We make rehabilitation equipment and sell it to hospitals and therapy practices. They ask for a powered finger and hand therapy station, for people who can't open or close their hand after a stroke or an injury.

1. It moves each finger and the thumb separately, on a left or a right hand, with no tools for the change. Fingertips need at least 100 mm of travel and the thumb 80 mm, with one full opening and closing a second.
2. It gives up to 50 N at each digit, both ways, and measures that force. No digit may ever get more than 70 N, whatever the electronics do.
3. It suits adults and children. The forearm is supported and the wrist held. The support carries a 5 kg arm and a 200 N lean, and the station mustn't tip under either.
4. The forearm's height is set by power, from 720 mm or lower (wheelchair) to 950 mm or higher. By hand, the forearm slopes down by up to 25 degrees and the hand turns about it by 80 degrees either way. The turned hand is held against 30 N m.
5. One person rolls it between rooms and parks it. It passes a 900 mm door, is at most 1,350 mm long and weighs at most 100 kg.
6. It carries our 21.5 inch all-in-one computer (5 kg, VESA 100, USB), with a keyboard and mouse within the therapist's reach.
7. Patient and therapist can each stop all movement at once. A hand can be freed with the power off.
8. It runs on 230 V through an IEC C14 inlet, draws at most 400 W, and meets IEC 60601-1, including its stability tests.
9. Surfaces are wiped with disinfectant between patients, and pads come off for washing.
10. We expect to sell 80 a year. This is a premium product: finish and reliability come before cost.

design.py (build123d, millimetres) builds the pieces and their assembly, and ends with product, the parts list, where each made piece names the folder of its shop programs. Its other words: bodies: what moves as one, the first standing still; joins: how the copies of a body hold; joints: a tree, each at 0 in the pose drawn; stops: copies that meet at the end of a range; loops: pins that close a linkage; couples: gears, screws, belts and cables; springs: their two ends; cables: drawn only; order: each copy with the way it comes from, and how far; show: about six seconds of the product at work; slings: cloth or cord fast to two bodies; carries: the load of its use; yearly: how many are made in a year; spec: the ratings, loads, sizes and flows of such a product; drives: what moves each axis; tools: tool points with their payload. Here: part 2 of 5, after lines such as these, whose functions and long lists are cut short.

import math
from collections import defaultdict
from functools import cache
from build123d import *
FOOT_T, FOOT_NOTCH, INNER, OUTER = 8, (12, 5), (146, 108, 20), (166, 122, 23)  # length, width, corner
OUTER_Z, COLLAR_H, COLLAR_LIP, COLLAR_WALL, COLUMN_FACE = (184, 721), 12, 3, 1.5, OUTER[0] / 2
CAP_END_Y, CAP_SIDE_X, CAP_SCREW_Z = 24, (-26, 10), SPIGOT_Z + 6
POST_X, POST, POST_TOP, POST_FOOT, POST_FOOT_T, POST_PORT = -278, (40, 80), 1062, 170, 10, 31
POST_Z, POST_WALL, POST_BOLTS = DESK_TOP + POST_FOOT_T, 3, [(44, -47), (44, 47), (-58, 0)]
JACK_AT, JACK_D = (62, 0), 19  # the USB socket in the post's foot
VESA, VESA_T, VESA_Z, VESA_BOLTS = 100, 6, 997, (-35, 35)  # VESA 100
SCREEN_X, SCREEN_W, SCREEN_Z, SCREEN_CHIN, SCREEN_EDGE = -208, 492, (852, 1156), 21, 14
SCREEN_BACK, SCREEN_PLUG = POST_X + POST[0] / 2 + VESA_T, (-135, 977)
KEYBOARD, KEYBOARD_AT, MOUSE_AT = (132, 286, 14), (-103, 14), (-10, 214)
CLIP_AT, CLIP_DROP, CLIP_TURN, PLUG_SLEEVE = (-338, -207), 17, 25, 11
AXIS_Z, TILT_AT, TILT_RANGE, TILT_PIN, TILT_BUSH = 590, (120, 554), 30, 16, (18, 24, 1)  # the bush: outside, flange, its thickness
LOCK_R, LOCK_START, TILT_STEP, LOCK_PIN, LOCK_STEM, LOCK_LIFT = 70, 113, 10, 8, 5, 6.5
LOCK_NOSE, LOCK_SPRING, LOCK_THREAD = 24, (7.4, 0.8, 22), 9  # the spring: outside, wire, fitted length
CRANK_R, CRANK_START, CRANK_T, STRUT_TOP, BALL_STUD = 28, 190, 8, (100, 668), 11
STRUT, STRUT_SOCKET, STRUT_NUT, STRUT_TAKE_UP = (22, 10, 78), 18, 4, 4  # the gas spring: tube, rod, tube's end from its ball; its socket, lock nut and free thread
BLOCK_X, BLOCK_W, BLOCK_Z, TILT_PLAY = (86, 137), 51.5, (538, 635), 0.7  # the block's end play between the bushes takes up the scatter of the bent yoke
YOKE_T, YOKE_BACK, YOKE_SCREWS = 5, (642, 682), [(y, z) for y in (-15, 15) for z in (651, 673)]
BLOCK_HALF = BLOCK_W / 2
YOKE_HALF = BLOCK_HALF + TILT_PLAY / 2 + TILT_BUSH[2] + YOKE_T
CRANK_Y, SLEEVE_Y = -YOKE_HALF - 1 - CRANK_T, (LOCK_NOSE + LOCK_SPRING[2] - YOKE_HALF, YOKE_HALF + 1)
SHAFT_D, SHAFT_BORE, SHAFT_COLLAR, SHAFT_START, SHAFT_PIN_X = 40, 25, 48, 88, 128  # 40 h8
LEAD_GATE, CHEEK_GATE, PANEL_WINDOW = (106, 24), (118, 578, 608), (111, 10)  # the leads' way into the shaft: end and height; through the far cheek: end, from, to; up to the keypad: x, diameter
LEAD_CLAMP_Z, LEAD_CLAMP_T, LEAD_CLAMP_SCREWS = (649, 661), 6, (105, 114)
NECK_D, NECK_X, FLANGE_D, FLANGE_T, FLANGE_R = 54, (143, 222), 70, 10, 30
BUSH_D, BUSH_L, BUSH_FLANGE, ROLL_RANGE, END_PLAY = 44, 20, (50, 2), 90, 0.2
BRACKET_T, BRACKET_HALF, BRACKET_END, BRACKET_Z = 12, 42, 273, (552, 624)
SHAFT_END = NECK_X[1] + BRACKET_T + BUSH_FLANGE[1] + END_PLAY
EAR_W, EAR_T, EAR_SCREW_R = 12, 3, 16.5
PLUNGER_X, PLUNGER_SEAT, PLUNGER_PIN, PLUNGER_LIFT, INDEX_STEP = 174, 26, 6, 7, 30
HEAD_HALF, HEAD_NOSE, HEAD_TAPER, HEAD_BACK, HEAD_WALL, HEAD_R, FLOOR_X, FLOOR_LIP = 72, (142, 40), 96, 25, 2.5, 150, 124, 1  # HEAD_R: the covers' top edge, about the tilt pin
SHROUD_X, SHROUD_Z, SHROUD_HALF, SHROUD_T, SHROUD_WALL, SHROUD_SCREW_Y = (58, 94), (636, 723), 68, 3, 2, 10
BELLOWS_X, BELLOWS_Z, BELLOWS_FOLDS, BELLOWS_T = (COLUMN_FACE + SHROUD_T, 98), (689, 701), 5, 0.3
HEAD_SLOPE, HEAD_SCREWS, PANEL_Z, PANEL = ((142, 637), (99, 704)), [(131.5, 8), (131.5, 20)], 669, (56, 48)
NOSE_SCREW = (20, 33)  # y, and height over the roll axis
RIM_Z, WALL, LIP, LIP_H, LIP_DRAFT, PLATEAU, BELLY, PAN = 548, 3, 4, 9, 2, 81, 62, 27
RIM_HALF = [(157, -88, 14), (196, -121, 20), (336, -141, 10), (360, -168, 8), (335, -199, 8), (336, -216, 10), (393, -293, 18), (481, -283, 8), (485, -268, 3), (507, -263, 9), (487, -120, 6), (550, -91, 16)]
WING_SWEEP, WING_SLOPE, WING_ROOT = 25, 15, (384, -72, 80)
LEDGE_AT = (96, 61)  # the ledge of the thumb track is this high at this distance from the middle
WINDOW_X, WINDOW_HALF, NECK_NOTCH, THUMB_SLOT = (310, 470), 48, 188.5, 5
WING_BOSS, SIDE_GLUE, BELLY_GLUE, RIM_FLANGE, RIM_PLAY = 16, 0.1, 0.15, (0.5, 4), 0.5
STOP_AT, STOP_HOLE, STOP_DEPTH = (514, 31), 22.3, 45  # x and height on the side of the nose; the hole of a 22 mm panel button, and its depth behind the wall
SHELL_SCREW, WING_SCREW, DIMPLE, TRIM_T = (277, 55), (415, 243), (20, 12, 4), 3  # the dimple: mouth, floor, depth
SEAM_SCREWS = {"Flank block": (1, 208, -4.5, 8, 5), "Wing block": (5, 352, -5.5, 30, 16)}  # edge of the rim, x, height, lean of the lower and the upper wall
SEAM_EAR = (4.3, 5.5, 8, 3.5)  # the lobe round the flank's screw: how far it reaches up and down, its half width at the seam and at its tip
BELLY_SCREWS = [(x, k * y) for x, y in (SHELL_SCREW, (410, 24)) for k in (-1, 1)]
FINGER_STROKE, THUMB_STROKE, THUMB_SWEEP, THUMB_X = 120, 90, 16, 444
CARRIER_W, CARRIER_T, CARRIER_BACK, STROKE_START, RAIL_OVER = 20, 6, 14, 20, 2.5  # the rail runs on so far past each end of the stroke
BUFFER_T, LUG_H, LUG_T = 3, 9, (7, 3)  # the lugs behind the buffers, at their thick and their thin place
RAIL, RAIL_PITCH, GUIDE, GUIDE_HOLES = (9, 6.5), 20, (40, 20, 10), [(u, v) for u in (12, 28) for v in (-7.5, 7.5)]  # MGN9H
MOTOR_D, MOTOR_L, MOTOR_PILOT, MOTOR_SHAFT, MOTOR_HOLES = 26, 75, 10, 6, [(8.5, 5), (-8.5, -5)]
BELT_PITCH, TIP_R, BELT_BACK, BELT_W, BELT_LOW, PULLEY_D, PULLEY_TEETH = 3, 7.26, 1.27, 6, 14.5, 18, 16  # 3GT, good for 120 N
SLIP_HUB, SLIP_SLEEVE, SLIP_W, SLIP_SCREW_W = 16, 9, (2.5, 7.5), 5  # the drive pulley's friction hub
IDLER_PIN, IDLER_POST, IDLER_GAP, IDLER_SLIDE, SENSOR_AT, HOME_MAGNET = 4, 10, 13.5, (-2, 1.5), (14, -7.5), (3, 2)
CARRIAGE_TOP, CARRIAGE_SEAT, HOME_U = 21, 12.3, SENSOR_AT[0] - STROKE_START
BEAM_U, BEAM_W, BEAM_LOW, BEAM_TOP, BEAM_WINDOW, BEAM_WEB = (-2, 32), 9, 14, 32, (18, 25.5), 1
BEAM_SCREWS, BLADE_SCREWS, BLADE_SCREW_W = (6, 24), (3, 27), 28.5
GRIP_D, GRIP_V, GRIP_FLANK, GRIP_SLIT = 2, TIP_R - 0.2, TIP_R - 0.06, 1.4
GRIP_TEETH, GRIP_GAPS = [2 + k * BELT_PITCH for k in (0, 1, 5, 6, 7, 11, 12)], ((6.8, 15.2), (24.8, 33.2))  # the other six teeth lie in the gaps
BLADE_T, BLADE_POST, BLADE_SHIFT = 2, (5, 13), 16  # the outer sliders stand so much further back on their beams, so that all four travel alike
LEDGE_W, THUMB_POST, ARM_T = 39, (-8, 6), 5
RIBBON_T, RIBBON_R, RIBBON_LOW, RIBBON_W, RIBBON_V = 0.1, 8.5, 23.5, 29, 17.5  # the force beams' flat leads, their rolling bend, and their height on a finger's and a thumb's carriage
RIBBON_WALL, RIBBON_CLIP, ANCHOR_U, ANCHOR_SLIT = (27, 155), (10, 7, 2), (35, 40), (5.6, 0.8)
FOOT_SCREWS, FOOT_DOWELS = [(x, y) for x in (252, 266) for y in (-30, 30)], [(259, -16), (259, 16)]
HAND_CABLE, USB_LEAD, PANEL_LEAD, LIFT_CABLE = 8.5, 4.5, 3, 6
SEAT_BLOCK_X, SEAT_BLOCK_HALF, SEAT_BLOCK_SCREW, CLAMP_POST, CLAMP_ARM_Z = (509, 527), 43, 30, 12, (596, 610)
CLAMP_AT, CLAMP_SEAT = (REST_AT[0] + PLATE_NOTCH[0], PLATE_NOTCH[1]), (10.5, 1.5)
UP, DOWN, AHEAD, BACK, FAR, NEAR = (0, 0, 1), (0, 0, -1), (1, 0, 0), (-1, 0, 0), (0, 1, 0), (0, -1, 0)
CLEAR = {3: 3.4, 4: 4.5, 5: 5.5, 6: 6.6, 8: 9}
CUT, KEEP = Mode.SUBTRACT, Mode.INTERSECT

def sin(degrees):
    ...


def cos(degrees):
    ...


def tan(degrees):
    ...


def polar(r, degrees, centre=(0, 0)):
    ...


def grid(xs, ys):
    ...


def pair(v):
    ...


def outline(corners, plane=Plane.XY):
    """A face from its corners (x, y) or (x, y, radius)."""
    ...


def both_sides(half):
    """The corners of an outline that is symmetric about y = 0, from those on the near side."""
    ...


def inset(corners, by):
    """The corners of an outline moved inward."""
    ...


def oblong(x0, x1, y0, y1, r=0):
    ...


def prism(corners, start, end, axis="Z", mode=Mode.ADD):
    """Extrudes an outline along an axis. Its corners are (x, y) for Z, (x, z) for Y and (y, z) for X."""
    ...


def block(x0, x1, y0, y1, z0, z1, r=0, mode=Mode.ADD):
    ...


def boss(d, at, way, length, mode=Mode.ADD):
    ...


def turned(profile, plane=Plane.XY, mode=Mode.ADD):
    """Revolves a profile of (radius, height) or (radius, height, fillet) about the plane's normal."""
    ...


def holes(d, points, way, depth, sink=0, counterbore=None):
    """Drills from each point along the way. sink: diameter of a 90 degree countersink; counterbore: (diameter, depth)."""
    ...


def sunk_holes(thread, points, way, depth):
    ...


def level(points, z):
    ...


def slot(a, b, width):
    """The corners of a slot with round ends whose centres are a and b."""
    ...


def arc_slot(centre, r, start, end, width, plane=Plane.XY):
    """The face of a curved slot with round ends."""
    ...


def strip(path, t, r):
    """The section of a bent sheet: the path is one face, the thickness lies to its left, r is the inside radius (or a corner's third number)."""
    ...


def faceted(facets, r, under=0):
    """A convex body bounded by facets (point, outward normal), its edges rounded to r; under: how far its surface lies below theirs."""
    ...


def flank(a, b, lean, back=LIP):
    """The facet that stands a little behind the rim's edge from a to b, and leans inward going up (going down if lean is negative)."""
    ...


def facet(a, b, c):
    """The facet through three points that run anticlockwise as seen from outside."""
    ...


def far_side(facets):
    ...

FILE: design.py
def make_cord_clip():
    """Its origin is on the axis of what it holds."""
    with BuildPart() as clip:
        block(-9, 9, CLIP_DROP - 2, CLIP_DROP, -6, 6)
        block(-1.5, 1.5, 0, CLIP_DROP, -5, 5)
        boss(PLUG_SLEEVE + 3, (0, 0, -5), UP, 10)
        holes(PLUG_SLEEVE, [(0, 0, -5)], UP, 10)
        block(0, 10, *pair(PLUG_SLEEVE / 2 - 0.5), -5, 5, mode=CUT)
    return clip.part


def make_post_foot():
    with BuildPart() as foot:
        turned([(0, 0), (POST_FOOT / 2, 0), (POST_FOOT / 2, POST_FOOT_T - 2), (POST_FOOT / 2 - 2, POST_FOOT_T), (0, POST_FOOT_T)])
        holes(CLEAR[6], level(POST_BOLTS, POST_FOOT_T), DOWN, POST_FOOT_T, counterbore=(12, 5))
        sunk_holes(6, [(0, y, 0) for y in pair(POST_PORT)], UP, POST_FOOT_T)
        holes(JACK_D, level([JACK_AT], 0), UP, POST_FOOT_T)
    return foot.part


def make_usb_socket():
    r = JACK_D / 2
    with BuildPart() as jack:
        turned([(0, -24), (r - 0.3, -24), (r - 0.3, -14), (r + 0.5, -POST_FOOT_T - 0.05), (r, -POST_FOOT_T - 0.05), (r, 0), (r + 1.5, 0), (r + 1.5, 1.5, 1), (0, 1.5)])
        block(-2.6, 2.6, -6.3, 6.3, -8, 1.5, mode=CUT)  # USB A
    return jack.part


def post_section():
    return oblong(*pair(POST[0] / 2), *pair(POST[1] / 2), 9)


def make_screen_post():
    length = POST_TOP - POST_Z
    ports = [(0, y, 0) for y in pair(POST_PORT)]
    with BuildPart() as post:
        prism(post_section(), 0, length)
        prism(inset(post_section(), POST_WALL), 0, length, mode=CUT)
        for p in ports:
            boss(13, p, UP, length)
        holes(5, ports, UP, length)
        holes(6, ports, UP, 20)
        holes(CLEAR[5], [(-POST[0] / 2, 0, VESA_Z + z - POST_Z) for z in VESA_BOLTS], AHEAD, POST[0], counterbore=(10.5, POST_WALL + 1))
    return post.part


def make_post_cap():
    with BuildPart() as cap:
        prism(post_section(), 0, 3)
        fillet(cap.faces().sort_by(Axis.Z)[-1].edges(), 2)
        block(*pair(POST[0] / 2 - 3.1), *pair(POST_PORT - 8), -8, 0, 3)
        block(*pair(POST[0] / 2 - 5.1), *pair(POST_PORT - 10), -8, 0, 1, CUT)
    return cap.part


def make_vesa_plate():
    with BuildPart() as plate:
        block(*pair(VESA / 2 + 9), *pair(VESA / 2 + 9), 0, VESA_T, 9)
        holes(CLEAR[4], level(grid(pair(VESA / 2), pair(VESA / 2)), 0), UP, VESA_T)
        holes(5, [(0, z, 0) for z in VESA_BOLTS], UP, VESA_T)
    return plate.part


def make_computer():
    (z0, z1), half, back = (z - VESA_Z for z in SCREEN_Z), SCREEN_W / 2, SCREEN_BACK - SCREEN_X
    with BuildPart() as case:
        prism(oblong(-half, half, z0, z1, 3), -SCREEN_EDGE, 0, "X")
        loft([outline(oblong(26 - half, half - 26, z0 + 12, z1 - 50, 20), Plane.YZ.offset(-SCREEN_EDGE)), outline(oblong(70 - half, half - 70, z0 + 36, z1 - 86, 20), Plane.YZ.offset(back))], ruled=True)
        prism(oblong(1.5 - half, half - 1.5, z0 + SCREEN_CHIN, z1 - 1.5), -2, 0, "X", CUT)
        holes(4, [(back, y, z) for y, z in grid(pair(VESA / 2), pair(VESA / 2))], AHEAD, 9)
        for k in range(12):  # vents
            prism(slot((70 + 8 * k, 20), (70 + 8 * k, 56), 3), back, back + 2, "X", CUT)
    return case.part


def make_screen_glass():
    with BuildPart() as glass:
        prism(inset(oblong(*pair(SCREEN_W / 2 - 1.5), SCREEN_Z[0] - VESA_Z + SCREEN_CHIN, SCREEN_Z[1] - VESA_Z - 1.5), 1.1), -2, 0, "X")
    return glass.part


def make_computer_plugs():
    with BuildPart() as plugs:
        prism([(0, -22), (0, 22), (-22, 22, 6), (-32, 0, 6), (-28, -22, 3)], -14, 14, "Y")
    return plugs.part


def make_keyboard():
    depth, width, high = KEYBOARD
    pitch, gap = 18, 3
    rows = [[1] * 15] * 3 + [[1.5] + [1] * 12 + [1.5], [2] + [1] * 11 + [2], [1] * 4 + [5] + [1] * 6]
    with BuildPart() as keyboard:
        block(*pair(depth / 2), *pair(width / 2), 0, high, 5)
        fillet(keyboard.faces().sort_by(Axis.Z)[-1].edges(), 2)
        with BuildSketch(Plane.XY.offset(high)):
            for n, row in enumerate(rows):
                for k, w in enumerate(row):
                    with Locations(((n - 2.6) * (pitch + 1), (sum(row[:k]) + w / 2 - 7.5) * pitch)):
                        Rectangle(pitch + 1 - gap, w * pitch - gap)
        extrude(amount=5)
    return keyboard.part


def make_mouse():
    rows = [(-52, 7, 8), (-45, 20, 17), (-25, 28, 27), (5, 30, 35), (30, 29, 32), (46, 19, 19), (52, 6, 7)]  # x, half width, height
    with BuildPart() as mouse:
        loft([outline([(-w, 0), (w, 0), (w, h, 0.9 * min(w, h)), (-w, h, 0.9 * min(w, h))], Plane.YZ.offset(x)) for x, w, h in rows])
        boss(18, (-30, -3, 19), FAR, 6)
    return mouse.part


# ======== Head: tilt and roll (origin on the roll axis, above the column's)
TILT = (TILT_AT[0], TILT_AT[1] - AXIS_Z)
LOCK, CRANK = polar(LOCK_R, LOCK_START, TILT), polar(CRANK_R, CRANK_START)
ROLL_STOP = ROLL_RANGE + math.degrees(math.asin((EAR_W + 8.5) / 2 / FLANGE_R))  # the ear meets the head of an M5 screw
STOP_BOLTS = [(k * FLANGE_R * sin(ROLL_STOP), FLANGE_R * cos(ROLL_STOP)) for k in (-1, 1)]
TOP_BOLTS = [(k * FLANGE_R * sin(40), FLANGE_R * cos(40)) for k in (-1, 1)]
PANEL_LEAD_Y, HEAD_FLOOR = -8, BLOCK_Z[0] - HEAD_WALL - 0.15
EAR_SCREWS = [polar(EAR_SCREW_R, 45 + 90 * k) for k in range(4)]
CORNER = Plane(((OUTER[0] - OUTER[2]) / 2, (OUTER[1] - OUTER[2]) / 2, 0), x_dir=(1, -1, 0), z_dir=UP)  # on the column's far front chamfer; y points outward
CORNER_LEADS = {USB_LEAD: -8, HAND_CABLE: 0, PANEL_LEAD: 7.5}  # where the three leads lie on it
CLAMP_SCREWS = [(x, sum(LEAD_CLAMP_Z) / 2 - AXIS_Z) for x in LEAD_CLAMP_SCREWS]


def make_tilt_yoke():
    """The lock pin stands in one of the near cheek's four holes; the far cheek's slot ends the tilt."""
    (z0, z1), (px, pz), x0, front = (z - AXIS_Z for z in YOKE_BACK), TILT, COLUMN_FACE, BLOCK_X[1]
    cheek = [(x0, z1), (x0, pz - 15, 3), (px + 14, pz - 15, 15), (front, 14, 20), (front, 42, 6), (x0 + 23, z1, 3)]
    with BuildPart() as yoke:
        prism(strip([(x0 + 60, YOKE_HALF), (x0, YOKE_HALF), (x0, -YOKE_HALF), (x0 + 60, -YOKE_HALF)], YOKE_T, YOKE_T), z0, z1)
        for y in (-YOKE_HALF, YOKE_HALF - YOKE_T):
            block(x0, x0 + 60, y, y + YOKE_T, pz - 20, z0)
        prism(cheek, *pair(YOKE_HALF), "Y", KEEP)
        prism([(x0, z0 - 5), (x0 + 13, z0 - 5, 2.5), (x0 + 13, z0, 2.5), (x0, z0)], *pair(YOKE_HALF), "Y", CUT)
        extrude(arc_slot(TILT, LOCK_R, LOCK_START - TILT_RANGE + 0.1, LOCK_START - 0.1, LOCK_PIN + 0.3, Plane.XZ), YOKE_HALF, dir=FAR, mode=CUT)
        holes(LOCK_PIN + 0.1, [(x, -YOKE_HALF, z) for x, z in (polar(LOCK_R, LOCK_START - a, TILT) for a in range(0, TILT_RANGE + 1, TILT_STEP))], FAR, YOKE_T)
        holes(TILT_BUSH[0], [(px, -YOKE_HALF, pz)], FAR, 2 * YOKE_HALF)
        holes(8, [(STRUT_TOP[0], -YOKE_HALF, STRUT_TOP[1] - AXIS_Z)], FAR, YOKE_T)
        prism(oblong(x0 - 10, CHEEK_GATE[0], *(z - AXIS_Z for z in CHEEK_GATE[1:]), 8), 0, YOKE_HALF, "Y", CUT)
        holes(4, [(x, YOKE_HALF, z) for x, z in CLAMP_SCREWS], NEAR, YOKE_T)
        holes(CLEAR[6], [(x0, y, z - AXIS_Z) for y, z in YOKE_SCREWS], AHEAD, YOKE_T)
    return yoke.part


def lead_gate():
    """The opening in the far side of block and shaft. The leads go in here, 45 from the tilt pin."""
    return oblong(BLOCK_X[0] - 10, LEAD_GATE[0], *pair(LEAD_GATE[1] / 2), 6.5)


def make_tilt_block():
    (x0, x1), (z0, z1) = BLOCK_X, (z - AXIS_Z for z in BLOCK_Z)
    with BuildPart() as part:
        prism([(x0, z0, TILT[1] - z0), (x1, z0, 3), (x1, z1, 3), (x0, z1, 3)], *pair(BLOCK_HALF), "Y")
        holes(SHAFT_D, [(x1, 0, 0)], BACK, x1 - x0, sink=SHAFT_D + 1.6)
        for d, (x, z) in ((TILT_PIN, TILT), (LOCK_PIN, LOCK)):
            holes(d, [(x, -BLOCK_HALF, z)], FAR, 2 * BLOCK_HALF, sink=d + 1)
        holes(5, [(x1, 0, TILT[1])], BACK, x1 - x0)
        prism(lead_gate(), 0, BLOCK_HALF, "Y", CUT)
        holes(PANEL_WINDOW[1], [(PANEL_WINDOW[0], 0, z1)], DOWN, z1, sink=PANEL_WINDOW[1] + 1)
        holes(6, [(SHAFT_PIN_X, 0, z1)], DOWN, z1)
        holes(4, [(x, k * y, z0) for x, y in HEAD_SCREWS for k in (-1, 1)], UP, 10)
        holes(4, [(x1, y, NOSE_SCREW[1]) for y in pair(NOSE_SCREW[0])], BACK, 10)
    return part.part


def make_lead_clamp():
    """Screwed to the yoke's far cheek, it presses the three leads on the column's corner. From here to the shaft they hang in a bow, which the tilt bends but doesn't stretch."""
    (z0, z1), foot = (z - AXIS_Z for z in LEAD_CLAMP_Z), YOKE_HALF + LEAD_CLAMP_T
    on_corner = lambda s, out, r=0: (*tuple(CORNER.from_local_coords((s, out, 0)))[:2], r)
    with BuildPart() as clamp:
        prism([(COLUMN_FACE + 2 * YOKE_T + 1, YOKE_HALF), (LEAD_CLAMP_SCREWS[1] + 5, YOKE_HALF), (LEAD_CLAMP_SCREWS[1] + 5, foot, 2), (LEAD_CLAMP_SCREWS[0] - 5, foot, 1),
               on_corner(-9.5, 12, 3), on_corner(-13, 8, 2), on_corner(-13, 0.5), on_corner(16, 0.5), on_corner(22, 6, 2)], z0, z1)
        for d, s in CORNER_LEADS.items():
            prism(slot(on_corner(s, -d)[:2], on_corner(s, d / 2)[:2], d), z0, z1, mode=CUT)
        holes(CLEAR[4], [(x, foot, z) for x, z in CLAMP_SCREWS], NEAR, LEAD_CLAMP_T)
    return clamp.part


def make_lead_grip():
    """It holds the keypad's lead in the tilt block, so that no pull reaches the keypad's tail."""
    r, bore = PANEL_WINDOW[1] / 2 + 0.025, PANEL_LEAD / 2
    with BuildPart() as grip:
        turned([(bore, -8), (r - 0.5, -8), (r, -7.5), (r, 0), (r + 1.5, 0), (r + 1.5, 2, 1), (bore, 2)])
    return grip.part


def make_tilt_bush():
    (outside, flange, t), bore = TILT_BUSH, TILT_PIN / 2 + 0.02
    with BuildPart() as bush:
        turned([(bore, -t), (flange / 2, -t), (flange / 2, 0), (outside / 2 + 0.03, 0), (outside / 2 + 0.03, YOKE_T - 0.4), (outside / 2 - 0.3, YOKE_T), (bore, YOKE_T)])
    return bush.part


def make_tilt_pin():
    """It is pinned in the block, and turns the gas spring's crank."""
    r, near, far = TILT_PIN / 2 - 0.015, CRANK_Y - 2, YOKE_HALF + 1
    with BuildPart() as pin:
        turned([(0, near), (r, near), (r, far - 1), (r - 1, far), (0, far)])
        holes(5, [(-TILT_PIN / 2, 0, 0)], AHEAD, TILT_PIN)
    return pin.part


def make_tilt_crank():
    """It is welded to the tilt pin in a fixture that takes the pin by its cross hole. The gas spring stresses it with 70 MPa, and with 135 while it lowers an arm."""
    with BuildPart() as crank:
        prism([(-13, -14, 12), (CRANK_R + 7.5, -11, 9), (CRANK_R + 7.5, 11, 9), (-13, 14, 12)], 0, CRANK_T)
        holes(TILT_PIN, [(0, 0, 0)], UP, CRANK_T, sink=TILT_PIN + 6)  # the weld fills this chamfer; the face toward the yoke has no bead
        holes(8, [(CRANK_R, 0, 0)], UP, CRANK_T)
    return crank.part


def make_ball_stud(high, across, thread):
    """Its origin is the middle of its ball."""
    with BuildPart() as stud:
        with BuildSketch(Plane.XY.offset(-high)):
            RegularPolygon(across / 2, 6, major_radius=False)
        extrude(amount=high - 8)
        boss(8, (0, 0, -high), DOWN, thread)
        boss(6, (0, 0, -high), UP, high)
        Sphere(5)
    return stud.part


def ball_socket():
    """The end of a gas spring that lies along x."""
    turned([(0, -4), (8, -4), (8, 7, 5), (0, 7)])
    boss(11, (5, 0, 0), AHEAD, STRUT_SOCKET - 5)
    Sphere(5.03, mode=CUT)
    holes(7.5, [(0, 0, -6)], UP, 4)


def make_gas_tube():
    """Screwed home in its socket, the spring is 1 shorter than its mounts and goes on without load. The tube is then turned out by the free thread, and locked."""
    (tube, rod, end), start = STRUT, STRUT_SOCKET + STRUT_NUT + STRUT_TAKE_UP
    with BuildPart() as part:
        ball_socket()
        with BuildSketch(Plane.YZ.offset(STRUT_SOCKET)):
            RegularPolygon(6.5, 6, major_radius=False)
        extrude(amount=STRUT_NUT)
        boss(8, (STRUT_SOCKET, 0, 0), AHEAD, start - STRUT_SOCKET)
        turned([(0, start), (tube / 2, start, 2), (tube / 2, end, 2), (0, end)], Plane.YZ)
        for k in (-1, 1):  # flats for a 19 mm spanner
            block(start, start + 8, *pair(tube), *sorted((k * 9.5, k * tube)), mode=CUT)
        holes(rod + 0.06, [(end, 0, 0)], BACK, 36)
    return part.part


def make_gas_rod():
    with BuildPart() as part:
        ball_socket()
        boss(STRUT[1], (STRUT_SOCKET, 0, 0), AHEAD, 37)
    return part.part


def make_lock_pin():
    """From its nose; the step of its stem meets the sleeve when the nose is out of the cheek."""
    r, stem, step, end = LOCK_PIN / 2 - 0.015, LOCK_STEM / 2, LOCK_NOSE + LOCK_SPRING[2] - LOCK_LIFT, YOKE_HALF + SLEEVE_Y[1] + LOCK_THREAD
    with BuildPart() as pin:
        turned([(0, 0), (r - 0.8, 0), (r, 0.8), (r, LOCK_NOSE), (stem + 0.35, LOCK_NOSE), (stem + 0.35, step), (stem, step), (stem, end - 0.5), (stem - 0.5, end), (0, end)])
    return pin.part


def make_lock_spring():
    outside, wire, length = LOCK_SPRING
    with BuildPart() as spring:
        boss(outside, (0, 0, 0), UP, length)
        holes(outside - 2 * wire, [(0, 0, 0)], UP, length)
    return spring.part


def make_lock_sleeve():
    """Pressed into the block, it seats the spring, guides the pin's stem, and runs in the far cheek's slot."""
    r, bore, length = LOCK_PIN / 2 + 0.02, LOCK_STEM / 2 + 0.05, SLEEVE_Y[1] - SLEEVE_Y[0]
    with BuildPart() as sleeve:
        turned([(bore, 0), (r - 0.4, 0), (r, 0.4), (r, length), (bore, length)])
    return sleeve.part

def make_lock_knob():
    neck = HEAD_HALF + 8 - SLEEVE_Y[1]
    with BuildPart() as knob:
        turned([(0, 0), (5.5, 0), (6, 0.5), (6, neck), (12.5, neck + 6), (12.5, neck + 11), (11, neck + 12.5), (0, neck + 12.5)])
        holes(LOCK_STEM, [(0, 0, 0)], UP, LOCK_THREAD + 2)
    return knob.part


def make_lever(hub, high, reach, thread, length):
    """A clamp lever with a threaded stud."""
    with BuildPart() as lever:
        turned([(0, 0), (hub / 2 - 1.5, 0), (hub / 2, high, 2.5), (0, high)])
        prism([(0, high - 11), (reach, high + 4, 2), (reach, high + 10, 2), (0, high - 1)], *pair(hub / 4), "Y")
        boss(thread, (0, 0, 0), DOWN, length)
    return lever.part


def make_roll_shaft():
    r, seat, shoulder = SHAFT_D / 2, BLOCK_X[1], NECK_X[0] - BUSH_FLANGE[1] - END_PLAY
    with BuildPart() as shaft:
        turned([(SHAFT_BORE / 2, SHAFT_START), (r - 0.8, SHAFT_START), (r - 0.025, SHAFT_START + 1.5), (r - 0.025, seat), (SHAFT_COLLAR / 2, seat), (SHAFT_COLLAR / 2, shoulder),
                (r - 0.025, shoulder), (r - 0.025, SHAFT_END - 0.8), (r - 0.8, SHAFT_END), (SHAFT_BORE / 2, SHAFT_END)], Plane.YZ)
        prism(lead_gate(), 0, r, "Y", CUT)
        holes(PANEL_WINDOW[1], [(PANEL_WINDOW[0], 0, r + 1)], DOWN, r + 1)
        holes(6.1, [(SHAFT_PIN_X, 0, r + 1)], DOWN, r + 1)
        for a in range(-ROLL_RANGE, ROLL_RANGE + 1, INDEX_STEP):
            holes(PLUNGER_PIN + 0.1, [(PLUNGER_X, r * sin(a), r * cos(a))], (0, -sin(a), -cos(a)), 10)
        holes(3, [(SHAFT_END, *p) for p in EAR_SCREWS], BACK, 9)
    return shaft.part


def make_roll_bush():
    (flange, t), r, bore = BUSH_FLANGE, BUSH_D / 2 + 0.03, SHAFT_D / 2 + 0.03  # the bore closes by 0.05 as the bush is pressed in
    with BuildPart() as bush:
        turned([(bore + 0.6, -t), (flange / 2, -t), (flange / 2, 0), (r, 0), (r, BUSH_L - 0.6), (r - 0.6, BUSH_L), (bore, BUSH_L), (bore, 0.6 - t)])
    return bush.part


def make_neck():
    (x0, x1), r, seat, bore = NECK_X, NECK_D / 2, BUSH_D / 2, SHAFT_D / 2 + 0.5
    front = x1 - (BUSH_L - BRACKET_T) - 0.5
    with BuildPart() as neck:
        turned([(seat + 0.5, x0), (r - 1, x0), (r, x0 + 1), (r, x1 - FLANGE_T), (FLANGE_D / 2, x1 - FLANGE_T), (FLANGE_D / 2, x1), (seat + 0.5, x1), (seat, x1 - 0.5), (seat, front), (bore, front),
                (bore, x0 + BUSH_L + 0.5), (seat, x0 + BUSH_L + 0.5), (seat, x0 + 0.5)], Plane.YZ)
        holes(10, [(PLUNGER_X, 0, r + 1)], DOWN, r + 1, counterbore=(14.5, r + 1 - PLUNGER_SEAT))
        holes(5, [(x1, *p) for p in STOP_BOLTS + TOP_BOLTS], BACK, 8)
    return neck.part


def make_neck_bracket():
    x0, (z0, z1) = NECK_X[1], (z - AXIS_Z for z in BRACKET_Z)
    x1 = x0 + BRACKET_T
    with BuildPart() as bracket:
        prism([(x0, z0), (BRACKET_END, z0), (BRACKET_END, z0 + BRACKET_T), (x1, z0 + BRACKET_T), (x1, z1), (x0, z1)], *pair(BRACKET_HALF), "Y")
        holes(BUSH_D, [(x0, 0, 0)], AHEAD, BRACKET_T)
        holes(CLEAR[5], [(x1, *p) for p in STOP_BOLTS], BACK, BRACKET_T)
        sunk_holes(5, [(x1, *p) for p in TOP_BOLTS], BACK, BRACKET_T)
        holes(CLEAR[6], level(FOOT_SCREWS, z0), UP, BRACKET_T)
        holes(5, level(FOOT_DOWELS, z0), UP, BRACKET_T)
    return bracket.part


def make_stop_washer():
    """Holds the hand unit on the shaft; its ear ends the roll both ways."""
    with BuildPart() as washer:
        with BuildSketch():
            Circle(BUSH_FLANGE[0] / 2 - 1)
            with Locations((0, FLANGE_R - 7)):
                RectangleRounded(EAR_W, 20, 1.5)
            Circle(SHAFT_BORE / 2 - 1, mode=CUT)
        extrude(amount=EAR_T)
        holes(CLEAR[3], level(EAR_SCREWS, 0), UP, EAR_T)
    return washer.part


def make_plunger_body():
    with BuildPart() as body:
        turned([(PLUNGER_PIN / 2 + 0.05, -5), (5, -5), (5, 0), (7, 0), (7, 21, 1), (PLUNGER_PIN / 2 + 0.05, 21)])
    return body.part


def make_plunger_knob():
    with BuildPart() as knob:
        turned([(0, -11), (PLUNGER_PIN / 2 - 0.5, -11), (PLUNGER_PIN / 2, -10.5), (PLUNGER_PIN / 2, 21), (7, 21), (7.5, 31, 5), (13, 37, 1.5), (12, 41, 2), (0, 42)])
    return knob.part


def head_slope():
    """The sloping face of the head, with its origin under the middle of the control panel."""
    a, b = (Vector(x, 0, z - AXIS_Z) for x, z in HEAD_SLOPE)
    up = (b - a).normalized()
    return Plane(a + up * ((PANEL_Z - HEAD_SLOPE[0][1]) / up.Z), x_dir=up, z_dir=(up.Z, 0, -up.X))


@cache
def head_form(under):
    (x1, y1), slope = HEAD_NOSE, head_slope()
    sides = [((0, -HEAD_HALF, 0), NEAR), flank((HEAD_TAPER, -HEAD_HALF), (x1, -y1), 0, 0)]
    return faceted([((x1, 0, 0), AHEAD), (slope.origin, slope.z_dir), ((0, 0, HEAD_FLOOR - AXIS_Z), DOWN), *sides, *far_side(sides)], 7, under)


def make_head_cover(side):
    """Its top edge is an arc about the tilt pin, so that it keeps 27 from the desk at every tilt. The rib behind the slope takes the bellows."""
    floor, (x1, y1), slope = BLOCK_Z[0] - AXIS_Z, HEAD_NOSE, head_slope()
    top, rib = TILT[1] + HEAD_R, (BELLOWS_X[1], BELLOWS_X[1] + HEAD_WALL)
    with BuildPart() as hollow:
        add(head_form(HEAD_WALL))
        block(*rib, *pair(HEAD_HALF), BELLOWS_Z[0] - AXIS_Z, top + 10, mode=CUT)
    with BuildPart() as half:  # the near cover has the whole seat of the control panel, so that each comes off by itself
        block(0, 200, *sorted((0, side * 100)), -100, 200)
        with BuildSketch(slope.offset(1)):
            Ellipse(*(v / 2 + (0.5 if side > 0 else 0.2) for v in PANEL))
        extrude(amount=-6, mode=CUT if side > 0 else Mode.ADD)
    with BuildPart() as opening:  # the floor's opening follows the walls, so that their lower edge stays blunt
        prism(inset(both_sides([(0, -HEAD_HALF), (HEAD_TAPER, -HEAD_HALF), (x1, -y1)]), HEAD_WALL + FLOOR_LIP), floor - 5, floor + 8)
        block(FLOOR_X, x1, *pair(HEAD_HALF), floor - 5, floor + 8, mode=CUT)
    with BuildPart() as cover:
        add(head_form(0))
        add(hollow.part, mode=CUT)
        prism([(HEAD_BACK, -6, 10), (x1 - 54, floor + 4, 20), (x1 - 30, floor - 4), (x1 + 5, floor - 4), (x1 + 5, top), (HEAD_BACK, top)], *pair(HEAD_HALF + 1), "Y", KEEP)
        boss(2 * HEAD_R, (TILT[0], -HEAD_HALF - 1, TILT[1]), FAR, 2 * HEAD_HALF + 2, KEEP)
        block(0, BELLOWS_X[1], *pair(SHROUD_HALF), BELLOWS_Z[0] - AXIS_Z, top, mode=CUT)
        add(opening.part, mode=CUT)
        holes(BUSH_FLANGE[0] + 1, [(x1 + 1, 0, 0)], BACK, 6)
        holes(CLEAR[4], [(x, side * y, floor + 1) for x, y in HEAD_SCREWS], DOWN, 5)
        for k in (-1, 1):
            extrude(outline(slot((-30, k * 29), (24, k * 50), 4), slope.offset(1)), -6, mode=CUT)
        with BuildSketch(slope):
            Ellipse(PANEL[0] / 2 + 0.3, PANEL[1] / 2 + 0.3)
        extrude(amount=-0.8, mode=CUT)
        boss(9, slope.origin + Vector(0, PANEL_LEAD_Y, 0), -slope.z_dir, 5, CUT)
        if side > 0:
            holes(13, [(LOCK[0], 50, LOCK[1])], FAR, 30)
        boss(10, (x1 - 1, side * NOSE_SCREW[0], NOSE_SCREW[1]), BACK, x1 - BLOCK_X[1] - 1.15)
        holes(CLEAR[4], [(x1, side * NOSE_SCREW[0], NOSE_SCREW[1])], BACK, 6)
        add(half.part, mode=KEEP)
    return cover.part


def make_head_shroud():
    """It stays on the column and closes the head up to the desk; the covers pass its cheeks with a gap of 1.5. The leads go in behind the far cheek's notch."""
    (x0, x1), (z0, z1), half = SHROUD_X, (z - AXIS_Z for z in SHROUD_Z), SHROUD_HALF
    low, screws = BELLOWS_Z[0] - AXIS_Z, [(BELLOWS_X[0], y, CAP_SCREW_Z - AXIS_Z) for y in pair(SHROUD_SCREW_Y)]
    with BuildPart() as shroud:
        block(COLUMN_FACE, BELLOWS_X[0], *pair(half), low, z1)
        for k, back in ((-1, [(x0, z1, 2)]), (1, [(x0 + 16, z1, 2), (x0 + 16, low, 6), (x0, low, 3)])):
            prism([(x0, z0, 6), (x1, z0, 6), (x1, z1 - 12, 10), (BELLOWS_X[0] + 1, z1), *back], *sorted((k * half, k * (half - SHROUD_WALL))), "Y")
        sunk_holes(4, screws, BACK, SHROUD_T)
    return shroud.part


def make_bellows():
    """Folded, as it lies while the hand unit is level; at full tilt it spans 86."""
    (x0, x1), (z0, z1), t = BELLOWS_X, (z - AXIS_Z for z in BELLOWS_Z), BELLOWS_T
    pitch, half = (x1 - x0 - t) / (2 * BELLOWS_FOLDS), SHROUD_HALF - SHROUD_WALL - 0.5
    runs = [[(x0 + k * pitch + t * (k % 2), z) for z in ((z0, z1) if k % 2 else (z1, z0))] for k in range(2 * BELLOWS_FOLDS + 1)]
    with BuildPart() as bellows:
        prism(strip([p for run in runs for p in run], t, 0.25), *pair(half), "Y")
    return bellows.part


def make_control_panel():
    with BuildPart() as panel:
        with BuildSketch():
            Ellipse(PANEL[0] / 2, PANEL[1] / 2)
        extrude(amount=1.2)
        for y in pair(9):
            boss(11, (-10, y, 1.2), UP, 0.6)
        block(3, 17, -15, 15, 1.2, 1.8, 3)  # the key that resets the stop relay
    return panel.part


# ======== Shells of the hand unit (origin on the rim's plane)
WING_WAY, WING_AHEAD = Vector(sin(WING_SWEEP), -cos(WING_SWEEP)), Vector(cos(WING_SWEEP), sin(WING_SWEEP))
WING_TOP = (Vector(WING_ROOT), WING_WAY * sin(WING_SLOPE) + Vector(0, 0, cos(WING_SLOPE)))
LEDGE_TOP = (Vector(0, -LEDGE_AT[0], LEDGE_AT[1]), Vector(0, -sin(WING_SLOPE), cos(WING_SLOPE)))
NOSE_SIDE = flank(RIM_HALF[10], RIM_HALF[11], 8)


def height_on(plane, x, y):
    p, n = plane
    return p.Z - (n.X * (x - p.X) + n.Y * (y - p.Y)) / n.Z


def stop_seat(side):
    """Where a stop button sits on the nose, and the way it points."""
    (p, n), (x, z) = NOSE_SIDE, STOP_AT
    y = p.Y - (n.X * (x - p.X) + n.Z * (z - p.Z)) / n.Y
    return Vector(x, -side * y, z), Vector(n.X, -side * n.Y, n.Z)


@cache
def upper_form(under=0, whole=True):
    """The upper shell as a solid whose surface lies 'under' below the outside; if not whole, without its far shoulder and wing."""
    R, rim = RIM_HALF, both_sides(RIM_HALF)
    floor, inner_step = ((0, 0, -30), DOWN), ((0, -66, PLATEAU), (0, sin(38), cos(38)))
    nose = [NOSE_SIDE, ((0, -63, PLATEAU), (0, -sin(33), cos(33))), ((0, -114, 0), (0, -cos(8), sin(8))), flank(R[0], R[1], 8, 14)]
    core = [floor, ((0, 0, PLATEAU), UP), ((171, 0, 0), (-cos(11), 0, sin(11))), flank(R[11], rim[12], 6), *nose, *far_side(nose)]
    shoulder = [floor, inner_step, ((0, -76, 86), (0, -sin(12), cos(12))), ((0, -40, 0), FAR), flank(rim[-1], R[0], 3), flank(R[0], R[1], 4), flank(R[1], R[2], 5),
                facet((200, -99, 82), (200, -113, 58), (345, -133, 60)), ((163, -80, 56), (-cos(48), -0.1, sin(48))), ((372, -80, 0), (cos(6), 0, sin(6))), ((330, -76, 86), (sin(9), -sin(12), 1))]
    wing = [floor, WING_TOP, (Vector(WING_ROOT), WING_AHEAD * cos(25) + Vector(0, 0, sin(25)))]
    root = [*wing, ((0, -73, PLATEAU), (0, cos(50), sin(50))), flank(R[2], R[3], 8), ((0, -215, 0), (0, -cos(20), sin(20))), ((320, 0, 0), (-cos(8), 0, sin(8)))]
    tip = [*wing, flank(R[3], R[4], 12), flank(R[4], R[5], 12), flank(R[5], R[6], 16), flank(R[6], R[7], 14), flank(R[7], R[8], 12)]
    ledge = [floor, LEDGE_TOP, ((0, -56, 0), FAR), flank(R[8], R[9], 12), flank(R[9], R[10], 7), ((405, 0, 0), BACK)]
    near = [faceted(f, r, under) for f, r in ((shoulder, 9), (root, 8), (tip, 8), (ledge, 7))]
    with BuildPart() as form:
        extrude(outline(inset(rim, under - 12 * tan(LIP_DRAFT)), Plane.XY.offset(-12)), 12 + LIP_H - under, taper=LIP_DRAFT)
        fillet(form.faces().sort_by(Axis.Z)[-1].edges(), LIP + 1 - under)
        add([faceted(core, 10, under), *near, *(s.mirror(Plane.XZ) for s in near if whole)])
        for side in (-1, 1) if whole else ():
            (at, way), (mouth, bottom, deep) = wing_seat(side), DIMPLE
            out, top = under * tan(22.5), deep - under
            turned([(0, -under), (bottom / 2 + out, -under, 1.5 + under), (mouth / 2 + out - 0.3, top - 0.3, 6 - under), (mouth / 2 + 6, top + 0.3), (0, top + 0.3)], Plane(at, z_dir=way), CUT)
        block(0, 700, -400, 400, -60, -10, mode=CUT)
    return form.part


def track_frame(side):
    """A thumb track on its ledge: x runs outward along the slot from the post's innermost place, z stands square to the ledge."""
    out = Vector(sin(THUMB_SWEEP), side * cos(THUMB_SWEEP) * cos(WING_SLOPE), -cos(THUMB_SWEEP) * sin(WING_SLOPE))
    return Plane((THUMB_X, side * LEDGE_AT[0], LEDGE_AT[1]), x_dir=out, z_dir=(0, side * sin(WING_SLOPE), cos(WING_SLOPE)))


def wing_seat(side):
    """Where the screw of a wing's tip sits, and the way it points."""
    x, y = WING_SCREW
    n = WING_TOP[1]
    way = Vector(n.X, -side * n.Y, n.Z)
    return Vector(x, side * y, height_on(WING_TOP, x, -y)) - way * DIMPLE[2], way


def flank_frame(name, side):
    """On the seam, on the outside of both shells' walls, over a screw: x runs along the seam, y inward."""
    edge, x, *_ = SEAM_SCREWS[name]
    p, n = flank(RIM_HALF[edge], RIM_HALF[edge + 1], 0)
    return Plane((x, -side * (p.Y - n.X * (x - p.X) / n.Y), 0), x_dir=(n.Y * side, n.X, 0), z_dir=UP)


def flank_seat(name, side):
    """Where a screw of the seam sits, and the way it points."""
    frame, (_, _, z, lean, _) = flank_frame(name, side), SEAM_SCREWS[name]
    return frame.from_local_coords((0, -z * tan(lean), z)), -frame.y_dir * cos(lean) - frame.z_dir * sin(lean)


def slot_ends(side):
    post = (THUMB_POST[1] - THUMB_POST[0]) / 2 + 1
    return [track_frame(side).from_local_coords((u, 0, -WALL / 2)) for u in (-post, THUMB_STROKE + post)]


def shell_windows():
    """The openings of the upper shell, as seen from above."""
    return [oblong(*WINDOW_X, *pair(WINDOW_HALF), 3.5), oblong(SEAT_BLOCK_X[0] - 1.5, SEAT_BLOCK_X[1] + 1.5, *pair(SEAT_BLOCK_HALF + 1.5), 3.5),
            oblong(140, NECK_NOTCH, *pair(NECK_D / 2 + 1), 9), *(slot((CLAMP_AT[0] - 0.5, y), (CLAMP_AT[0] + 0.5, y), CLAMP_POST + 3) for y in pair(CLAMP_AT[1])),
            *(slot((a.X, a.Y), (b.X, b.Y), THUMB_SLOT) for a, b in map(slot_ends, (-1, 1)))]


def make_upper_shell():
    with BuildPart() as shell:
        add(upper_form())
        add(upper_form(WALL), mode=CUT)
        block(0, 700, -400, 400, -60, 0, mode=CUT)
        for window in shell_windows():
            prism(window, 0, 100, mode=CUT)
        for side in (-1, 1):
            holes(CLEAR[4], [(SHELL_SCREW[0], side * SHELL_SCREW[1], PLATEAU)], DOWN, WALL + 1)
            for d, (at, way) in ((STOP_HOLE, stop_seat(side)), (CLEAR[4], wing_seat(side))):
                holes(d, [at + way], -way, WALL + 2)
    return shell.part


@cache
def lower_form(under=0):
    """The lower shell as a solid whose surface lies 'under' below the outside."""
    R, rim = RIM_HALF, both_sides(RIM_HALF)
    roof, pan = ((0, 0, 30), UP), ((0, 0, -PAN), DOWN)
    flanks = [flank(R[0], R[1], -10), flank(R[1], R[2], -8), facet((200, -115, -14), (250, -86, -BELLY), (330, -97, -BELLY)), ((0, -128, 0), (0, -cos(20), -sin(20)))]
    belly = [roof, ((0, 0, -BELLY), DOWN), flank(rim[-1], R[0], -10), facet((163, 0, -8), (163, 50, -8), (252, 0, -BELLY)), ((474, 0, 0), (cos(8), 0, -sin(8))), *flanks, *far_side(flanks)]
    cheeks = [flank(R[10], R[11], -30), ((0, -116, 0), (0, -cos(12), -sin(12)))]
    chin = [roof, ((0, 0, -12), DOWN), flank(R[11], rim[12], -30), ((420, 0, 0), BACK), *cheeks, *far_side(cheeks)]
    root = [roof, pan, flank(R[2], R[3], -8), flank(R[8], R[9], -18), flank(R[9], R[10], -4), ((0, -60, 0), FAR), ((320, 0, 0), BACK)]
    tip = [roof, pan, flank(R[3], R[4], -10), flank(R[4], R[5], -10), flank(R[5], R[6], -30), flank(R[6], R[7], -30), flank(R[7], R[8], -10), ((476, 0, 0), AHEAD),
           ((0, -283, -16), (0, -sin(25), -cos(25)))]
    near = [faceted(f, 8, under) for f in (root, tip)]
    with BuildPart() as form:
        add([faceted(belly, 12, under), faceted(chin, 10, under), *near, *(s.mirror(Plane.XZ) for s in near)])
        block(0, 700, -400, 400, 10, 60, mode=CUT)
    return form.part


def lower_rim():
    return inset(both_sides(RIM_HALF), WALL + RIM_PLAY)


def make_lower_shell():
    """Its flange is trimmed to nest 3.5 deep in the lip of the upper shell."""
    with BuildPart() as shell:
        add(lower_form())
        prism(inset(lower_rim(), -1), *RIM_FLANGE)
        add(lower_form(WALL), mode=CUT)
        prism(lower_rim(), -BELLY, RIM_FLANGE[1], mode=KEEP)
        holes(CLEAR[4], level(BELLY_SCREWS, -BELLY), UP, WALL)
        for at, way in (flank_seat(name, side) for name in SEAM_SCREWS for side in (-1, 1)):
            holes(CLEAR[4], [at + way], -way, WALL + 2)
    return shell.part


def make_side_frame(side):
    """The frame round the flank's recess. It is bonded to the shoulder, and stands clear of the shell's hollow creases."""
    reach = [(150, -76), (200, -99, 20), (350, -119, 10), (386, -170, 4), (348, -216), (320, -216), (150, -216)]
    recess = [(199, -5), (199, 57, 12), (347, 60, 6), (376, 46), (376, -5)]
    creases = [(140, -1), (400, -1), (400, 100), (352, 100), (352, 16), (140, 16)]
    with BuildPart() as relief:
        prism(creases, -230, -60, "Y")
        add(upper_form(-0.8, False), mode=KEEP)
    with BuildPart() as opening:  # it ends square to the wing's wall, so that the frame's edge stays blunt
        prism(recess, -169, -100, "Y")
        prism([(370, -169), (379, -169), (379, -161)], -5, 100, mode=CUT)
    with BuildPart() as frame:
        prism(reach, 0, 100)
        add(upper_form(-TRIM_T, False), mode=KEEP)
        add(upper_form(-SIDE_GLUE, False), mode=CUT)
        add(relief.part, mode=CUT)
        add(opening.part, mode=CUT)
        if side > 0:
            mirror(about=Plane.XZ, mode=Mode.REPLACE)
    return frame.part


def make_belly_frame(side):
    """The frame's lower half, bonded to the lower shell; it stands clear of the crease at the wing's root."""
    with BuildPart() as relief:
        block(324, 350, -150, -100, -32, 0)
        add(lower_form(-0.8), mode=KEEP)
    with BuildPart() as frame:
        prism([(150, -70), (250, -68), (344, -76), (344, -145), (150, -145)], -BELLY - 5, -0.5)
        add(lower_form(-TRIM_T), mode=KEEP)
        add(lower_form(-BELLY_GLUE), mode=CUT)
        add(relief.part, mode=CUT)
        prism([(199, 5), (199, -12, 6), (257, -53, 10), (316, -53, 8), (326, -30), (326, 5)], -150, -60, "Y", CUT)
        if side > 0:
            mirror(about=Plane.XZ, mode=Mode.REPLACE)
    return frame.part


def make_seam_block(name):
    """Bonded in the upper shell; a screw of the seam draws the lower shell against it."""
    _, _, z, below, above = SEAM_SCREWS[name]
    knee, low = WALL / cos(max(below, above)) + 0.02, 2 * z - 2
    with BuildPart() as part:
        prism([(knee, 0), (knee - low * tan(below), low), (20, low), (20, 22), (WALL / cos(above) + 0.02 + 22 * tan(above), 22), (knee, (knee - WALL / cos(above) - 0.02) / tan(above))], -7, 7, "X")
        holes(3.3, [(0, -z * tan(below), z)], (0, cos(below), sin(below)), 24)
    return part.part


def make_seam_ear():  # the formed rim is trimmed flat, so its lobe is a piece of its own
    """Bonded to the lower shell, flush with the lip; its origin is on the screw's axis."""
    up, down, root, tip = SEAM_EAR
    with BuildPart() as ear:
        prism([(-root, up), (-tip, -down, 4), (tip, -down, 4), (root, up)], 0, LIP)
        holes(CLEAR[4], [(0, 0, 0)], UP, LIP)
    return ear.part


def wing_boss_length():
    at, way = wing_seat(-1)
    return (at.Z + PAN - WALL) / way.Z - WALL


def make_wing_boss():
    """Bonded in the lower shell; its origin is the middle of its top face."""
    length = wing_boss_length()
    with BuildPart() as part:
        boss(WING_BOSS, (0, 0, 0), DOWN, length + 5)
        split(bisect_by=Plane((0, 0, -length), z_dir=(-sin(WING_SLOPE), 0, cos(WING_SLOPE))))
        holes(3.3, [(0, 0, 0)], DOWN, 16)
    return part.part


def make_stop_collar():
    with BuildPart() as collar:
        turned([(7, -14), (11, -14), (11, 0), (15, 0), (15, 9, 2), (7, 9)])
    return collar.part


def make_stop_button():
    with BuildPart() as button:
        turned([(0, -8), (7, -8), (7, 9), (12.5, 9), (13, 20), (15.5, 21), (15.5, 29, 3), (0, 31)])
    return button.part


def make_stop_contacts():
    with BuildPart() as contacts:
        boss(28, (0, 0, 0), DOWN, 12)
        block(-13, 13, -11, 11, -STOP_DEPTH, -12, 2)
        holes(22, [(0, 0, 0)], DOWN, 11.5)
    return contacts.part


# ======== Slides (origin where the motor's axis meets the rail's seat)
RAIL_START = STROKE_START - RAIL_OVER


def stroke_end(stroke):
    """Where the guide block meets the far buffer."""
    return STROKE_START + stroke + GUIDE[0]


def rail_length(stroke):
    return round(stroke + GUIDE[0] + 2 * RAIL_OVER)


def idler_u(stroke):
    return stroke_end(stroke) + IDLER_GAP


def rail_holes(stroke):
    count = int((rail_length(stroke) - 10) // RAIL_PITCH) + 1
    first = RAIL_START + (rail_length(stroke) - (count - 1) * RAIL_PITCH) / 2
    return [first + k * RAIL_PITCH for k in range(count)]


def rail_screws(stroke):
    us = rail_holes(stroke)
    return [us[0], us[2 if stroke == FINGER_STROKE else 4], us[-1]]


def carrier_screws(stroke):
    us = rail_holes(stroke)
    return [us[1 if stroke == FINGER_STROKE else 3] + RAIL_PITCH / 2, us[-1] - RAIL_PITCH / 2]


def make_carrier(stroke):
    """Its two lugs back the buffers."""
    end, half, (thick, thin) = idler_u(stroke), CARRIER_W / 2, LUG_T
    home, far, (back, ahead) = STROKE_START - BUFFER_T, stroke_end(stroke) + BUFFER_T, IDLER_SLIDE
    with BuildPart() as carrier:
        prism([(-CARRIER_BACK, -half, 3), (end + 9, -half, 8), (end + 9, half, 8), (-CARRIER_BACK, half, 3)], -CARRIER_T, 0)
        prism([(home - thick, -half), (home, -half), (home, half), (home - thin, half)], 0, LUG_H)
        block(far, far + thick, *pair(half), 0, LUG_H)
        boss(2 * (end + back - far - thin), (end + back, 0, 0), UP, LUG_H, CUT)
        holes(MOTOR_PILOT, [(0, 0, 0)], DOWN, CARRIER_T)
        sunk_holes(3, level(MOTOR_HOLES, 0), DOWN, CARRIER_T)
        holes(3, [(u, 0, 0) for u in rail_screws(stroke)], DOWN, CARRIER_T)
        holes(4, [(u, 0, 0) for u in carrier_screws(stroke)], DOWN, CARRIER_T)
        holes(3.1, level([SENSOR_AT], LUG_H), DOWN, LUG_H + CARRIER_T)
        prism(slot((end + back, 0), (end + ahead, 0), CLEAR[4]), -CARRIER_T, 0, mode=CUT)  # the idler slides here to tension the belt
    return carrier.part


def make_rail(stroke):
    with BuildPart() as rail:
        block(RAIL_START, RAIL_START + rail_length(stroke), *pair(RAIL[0] / 2), 0, RAIL[1])
        for k in (-1, 1):
            prism([(k * RAIL[0] / 2, 3.7), (k * (RAIL[0] / 2 - 0.9), 4.6), (k * RAIL[0] / 2, 5.5)], 0, 200, "X", CUT)
        holes(3.5, [(u, 0, RAIL[1]) for u in rail_holes(stroke)], DOWN, RAIL[1], counterbore=(6, 3.5))
    return rail.part


def make_guide_block():
    length, width, high = GUIDE
    groove = [(-RAIL[0] / 2 - 0.04, 0), (-RAIL[0] / 2 - 0.04, 3.75), (-RAIL[0] / 2 + 0.81, 4.6), (-RAIL[0] / 2 - 0.04, 5.45), (-RAIL[0] / 2 - 0.04, RAIL[1] + 0.1)]
    with BuildPart() as guide:
        block(0, length, *pair(width / 2), 2, high)
        prism(groove + [(-v, w) for v, w in reversed(groove)], 0, length, "X", CUT)
        holes(3, level(GUIDE_HOLES, high), DOWN, 4)
    return guide.part


def make_carriage():
    """The slit takes only the belt's back, so that seven of its teeth are held in the scalloped flank. The tab carries the home sensor's magnet."""
    (length, width, low), spine = GUIDE, BEAM_W / 2
    with BuildPart() as carriage:
        prism([(HOME_U - 3, -width / 2, 1), (length, -width / 2), (length, width / 2), (0, width / 2), (0, -spine, 2.2), (HOME_U - 3, -spine, 1)], low, CARRIAGE_SEAT)
        block(0, length, -spine, width / 2, CARRIAGE_SEAT, BEAM_LOW)
        block(0, length, spine + 0.5, width / 2, BEAM_LOW, CARRIAGE_TOP)
        for a, b in GRIP_GAPS:
            block(a, b, spine, width, CARRIAGE_SEAT, CARRIAGE_TOP, 2.2, CUT)
        block(0, length, GRIP_FLANK, GRIP_FLANK + GRIP_SLIT, BELT_LOW, CARRIAGE_TOP, mode=CUT)
        holes(GRIP_D, [(u, GRIP_V, CARRIAGE_TOP) for u in GRIP_TEETH], DOWN, CARRIAGE_TOP - BELT_LOW)
        holes(CLEAR[3], level(GUIDE_HOLES, low), UP, CARRIAGE_SEAT - low)
        holes(HOME_MAGNET[0] + 0.1, [(HOME_U, SENSOR_AT[1], low)], UP, CARRIAGE_SEAT - low)
        sunk_holes(3, [(u, 0, low) for u in BEAM_SCREWS], UP, BEAM_LOW - low)
    return carriage.part


def make_force_beam():
    """A parallelogram on two upright webs, which only force along the track bends: 500 microstrain under the gauge at 50 N, and it yields at 400 N."""
    a, b = BEAM_U
    with BuildPart() as beam:
        block(a, b, *pair(BEAM_W / 2), BEAM_LOW, BEAM_TOP)
        prism(oblong(a + BEAM_WEB, b - BEAM_WEB, *BEAM_WINDOW, 1.6), *pair(BEAM_W / 2), "Y", CUT)
        holes(3, [(u, 0, BEAM_LOW) for u in BEAM_SCREWS], UP, BEAM_WINDOW[0] - BEAM_LOW)
        holes(3, [(u, -BEAM_W / 2, BLADE_SCREW_W) for u in BLADE_SCREWS], FAR, BEAM_W)
    return beam.part


def make_strain_gauge():
    """Its bridge reads the web's head against its foot, so that pressing down on the seat, which strains both alike, cancels."""
    with BuildPart() as gauge:
        block(BEAM_U[1], BEAM_U[1] + 0.3, -3.5, 3.5, BEAM_WINDOW[0], BEAM_TOP - 1)
    return gauge.part


def make_ribbon_clip():
    length, width, high = RIBBON_CLIP
    with BuildPart() as clip:
        block(*pair(length / 2), *pair(width / 2), 0, high, 1)
        block(*pair(length / 2), *pair(width / 2 - 0.9), 0, 0.4, mode=CUT)
    return clip.part


def make_ribbon_anchor():
    """Bonded on the carriage. The gauge's lead comes to it in a slack bow and is bonded in a slit: flat on a finger's slide, on edge on a thumb's."""
    (a, b), (wide, thin), half = ANCHOR_U, ANCHOR_SLIT, BEAM_W / 2 - 0.5
    with BuildPart() as anchor:
        block(a, b, *pair(half), BEAM_LOW, RIBBON_W + 4.5, 1)
        block(a, b, *pair(wide / 2), RIBBON_LOW - thin / 2, RIBBON_LOW + thin / 2, mode=CUT)
        block(a, b, *pair(thin / 2), RIBBON_W - wide / 2, RIBBON_W + wide / 2, mode=CUT)
    return anchor.part


def make_ribbon_guide():
    """Bonded to the side of a thumb's carrier; the flat cable rolls along its wall."""
    foot, v = CARRIER_W / 2, RIBBON_V
    with BuildPart() as guide:
        prism([(foot, -CARRIER_T), (v + 2, -CARRIER_T), (v + 2, RIBBON_W + 4), (v, RIBBON_W + 4), (v, -2, 2), (foot + 2, -2), (foot + 2, 0), (foot, 0)], *pair((RIBBON_WALL[1] - RIBBON_WALL[0]) / 2), "X")
    return guide.part


def make_gearmotor():
    with BuildPart() as motor:
        turned([(0, -MOTOR_L), (11, -MOTOR_L, 1), (11, 8 - MOTOR_L), (12.5, 8 - MOTOR_L), (12.5, -26), (MOTOR_D / 2, -26), (MOTOR_D / 2, 0), (MOTOR_PILOT / 2 - 0.02, 0), (MOTOR_PILOT / 2 - 0.02, 2), (0, 2)])
        holes(MOTOR_SHAFT + 0.04, [(0, 0, 2)], DOWN, 14)
        holes(3, level(MOTOR_HOLES, 0), DOWN, 6)
    return motor.part

def make_motor_shaft():
    with BuildPart() as shaft:
        turned([(0, -12), (MOTOR_SHAFT / 2 - 0.01, -12), (MOTOR_SHAFT / 2 - 0.01, 25.5), (MOTOR_SHAFT / 2 - 0.5, 26), (0, 26)])
        block(-4, -2.5, -3, 3, 6, 26, mode=CUT)
    return shaft.part


def toothed_drum(bore, low):
    """A flanged 3GT wheel whose hub begins at low."""
    r, a, b = TIP_R, BELT_LOW - 0.5, BELT_LOW + BELT_W + 0.5
    turned([(bore / 2, low), (PULLEY_D / 2, low), (PULLEY_D / 2, a), (r, a), (r, b), (PULLEY_D / 2, b), (PULLEY_D / 2, b + 1), (bore / 2, b + 1)])
    holes(1.9, [(*polar(r - 0.2, 360 * (k + 0.5) / PULLEY_TEETH), a) for k in range(PULLEY_TEETH)], UP, b - a)


def make_slip_hub():
    """The drive pulley's friction plates are set to 0.46 N m on it, so that no slide can put more than 60 N on a finger, either way and in any pose."""
    (low, high), bore, top = SLIP_W, MOTOR_SHAFT / 2, BELT_LOW + BELT_W + 1.5
    with BuildPart() as hub:
        turned([(bore, low), (SLIP_HUB / 2, low), (SLIP_HUB / 2, high), (SLIP_SLEEVE / 2, high), (SLIP_SLEEVE / 2, top), (bore, top)])
        holes(3, [(-SLIP_HUB / 2, 0, SLIP_SCREW_W)], AHEAD, SLIP_HUB / 2)
    return hub.part


def make_drive_pulley():
    with BuildPart() as pulley:
        toothed_drum(SLIP_SLEEVE + 0.04, SLIP_W[1])
    return pulley.part


def make_idler():
    with BuildPart() as idler:
        toothed_drum(6.54, BELT_LOW - 1.5)
    return idler.part


def make_idler_race():
    with BuildPart() as race:
        turned([(IDLER_PIN / 2, BELT_LOW - 2), (3.25, BELT_LOW - 2), (3.25, BELT_LOW + BELT_W + 2), (IDLER_PIN / 2, BELT_LOW + BELT_W + 2)])
    return race.part


def make_idler_post():
    r, seat, clip = IDLER_PIN / 2 - 0.01, BELT_LOW - 2, BELT_LOW + BELT_W + 2.05
    with BuildPart() as post:
        turned([(0, 0), (IDLER_POST / 2, 0), (IDLER_POST / 2, seat), (r, seat), (r, clip), (1.6, clip), (1.6, clip + 0.65), (r, clip + 0.65), (r, clip + 1.6), (r - 0.4, clip + 2), (0, clip + 2)])  # groove for DIN 6799 3.2
        holes(4, [(0, 0, 0)], UP, 7.5)
    return post.part


def make_belt(stroke):
    with BuildPart() as belt:  # its back, without the teeth that stand 1.14 inside it
        for r, mode in ((TIP_R + BELT_BACK, Mode.ADD), (TIP_R, CUT)):
            prism(slot((0, 0), (idler_u(stroke), 0), 2 * r), BELT_LOW, BELT_LOW + BELT_W, mode=mode)
    return belt.part


def make_buffer():
    """An arch of 70 Shore A over the rail's end, bonded to the carrier's lug. The guide block squeezes it by 0.5 from full speed, and by 1.3 in a hard shove."""
    half, gap, over = CARRIER_W / 2, RAIL[0] / 2 + 0.25, RAIL[1] + 0.25
    with BuildPart() as buffer:
        prism([(-half, 0), (-gap, 0), (-gap, over), (gap, over), (gap, 0), (half, 0), (half, LUG_H, 1), (-half, LUG_H, 1)], 0, BUFFER_T)
    return buffer.part


def make_home_sensor():
    """The carriage's magnet passes 1 over it, and trips it 3 before the buffer."""
    with BuildPart() as sensor:
        turned([(0, -CARRIER_T - 0.5), (1.5, -CARRIER_T - 0.5), (1.5, GUIDE[2] - 1, 0.3), (0, GUIDE[2] - 1)])
    return sensor.part


def blade_holes(points, side):
    """Countersunk from the side of the screws' heads, so that they leave the blade no play."""
    sunk_holes(3, level(points, BLADE_T if side < 0 else 0), DOWN if side < 0 else UP, BLADE_T)
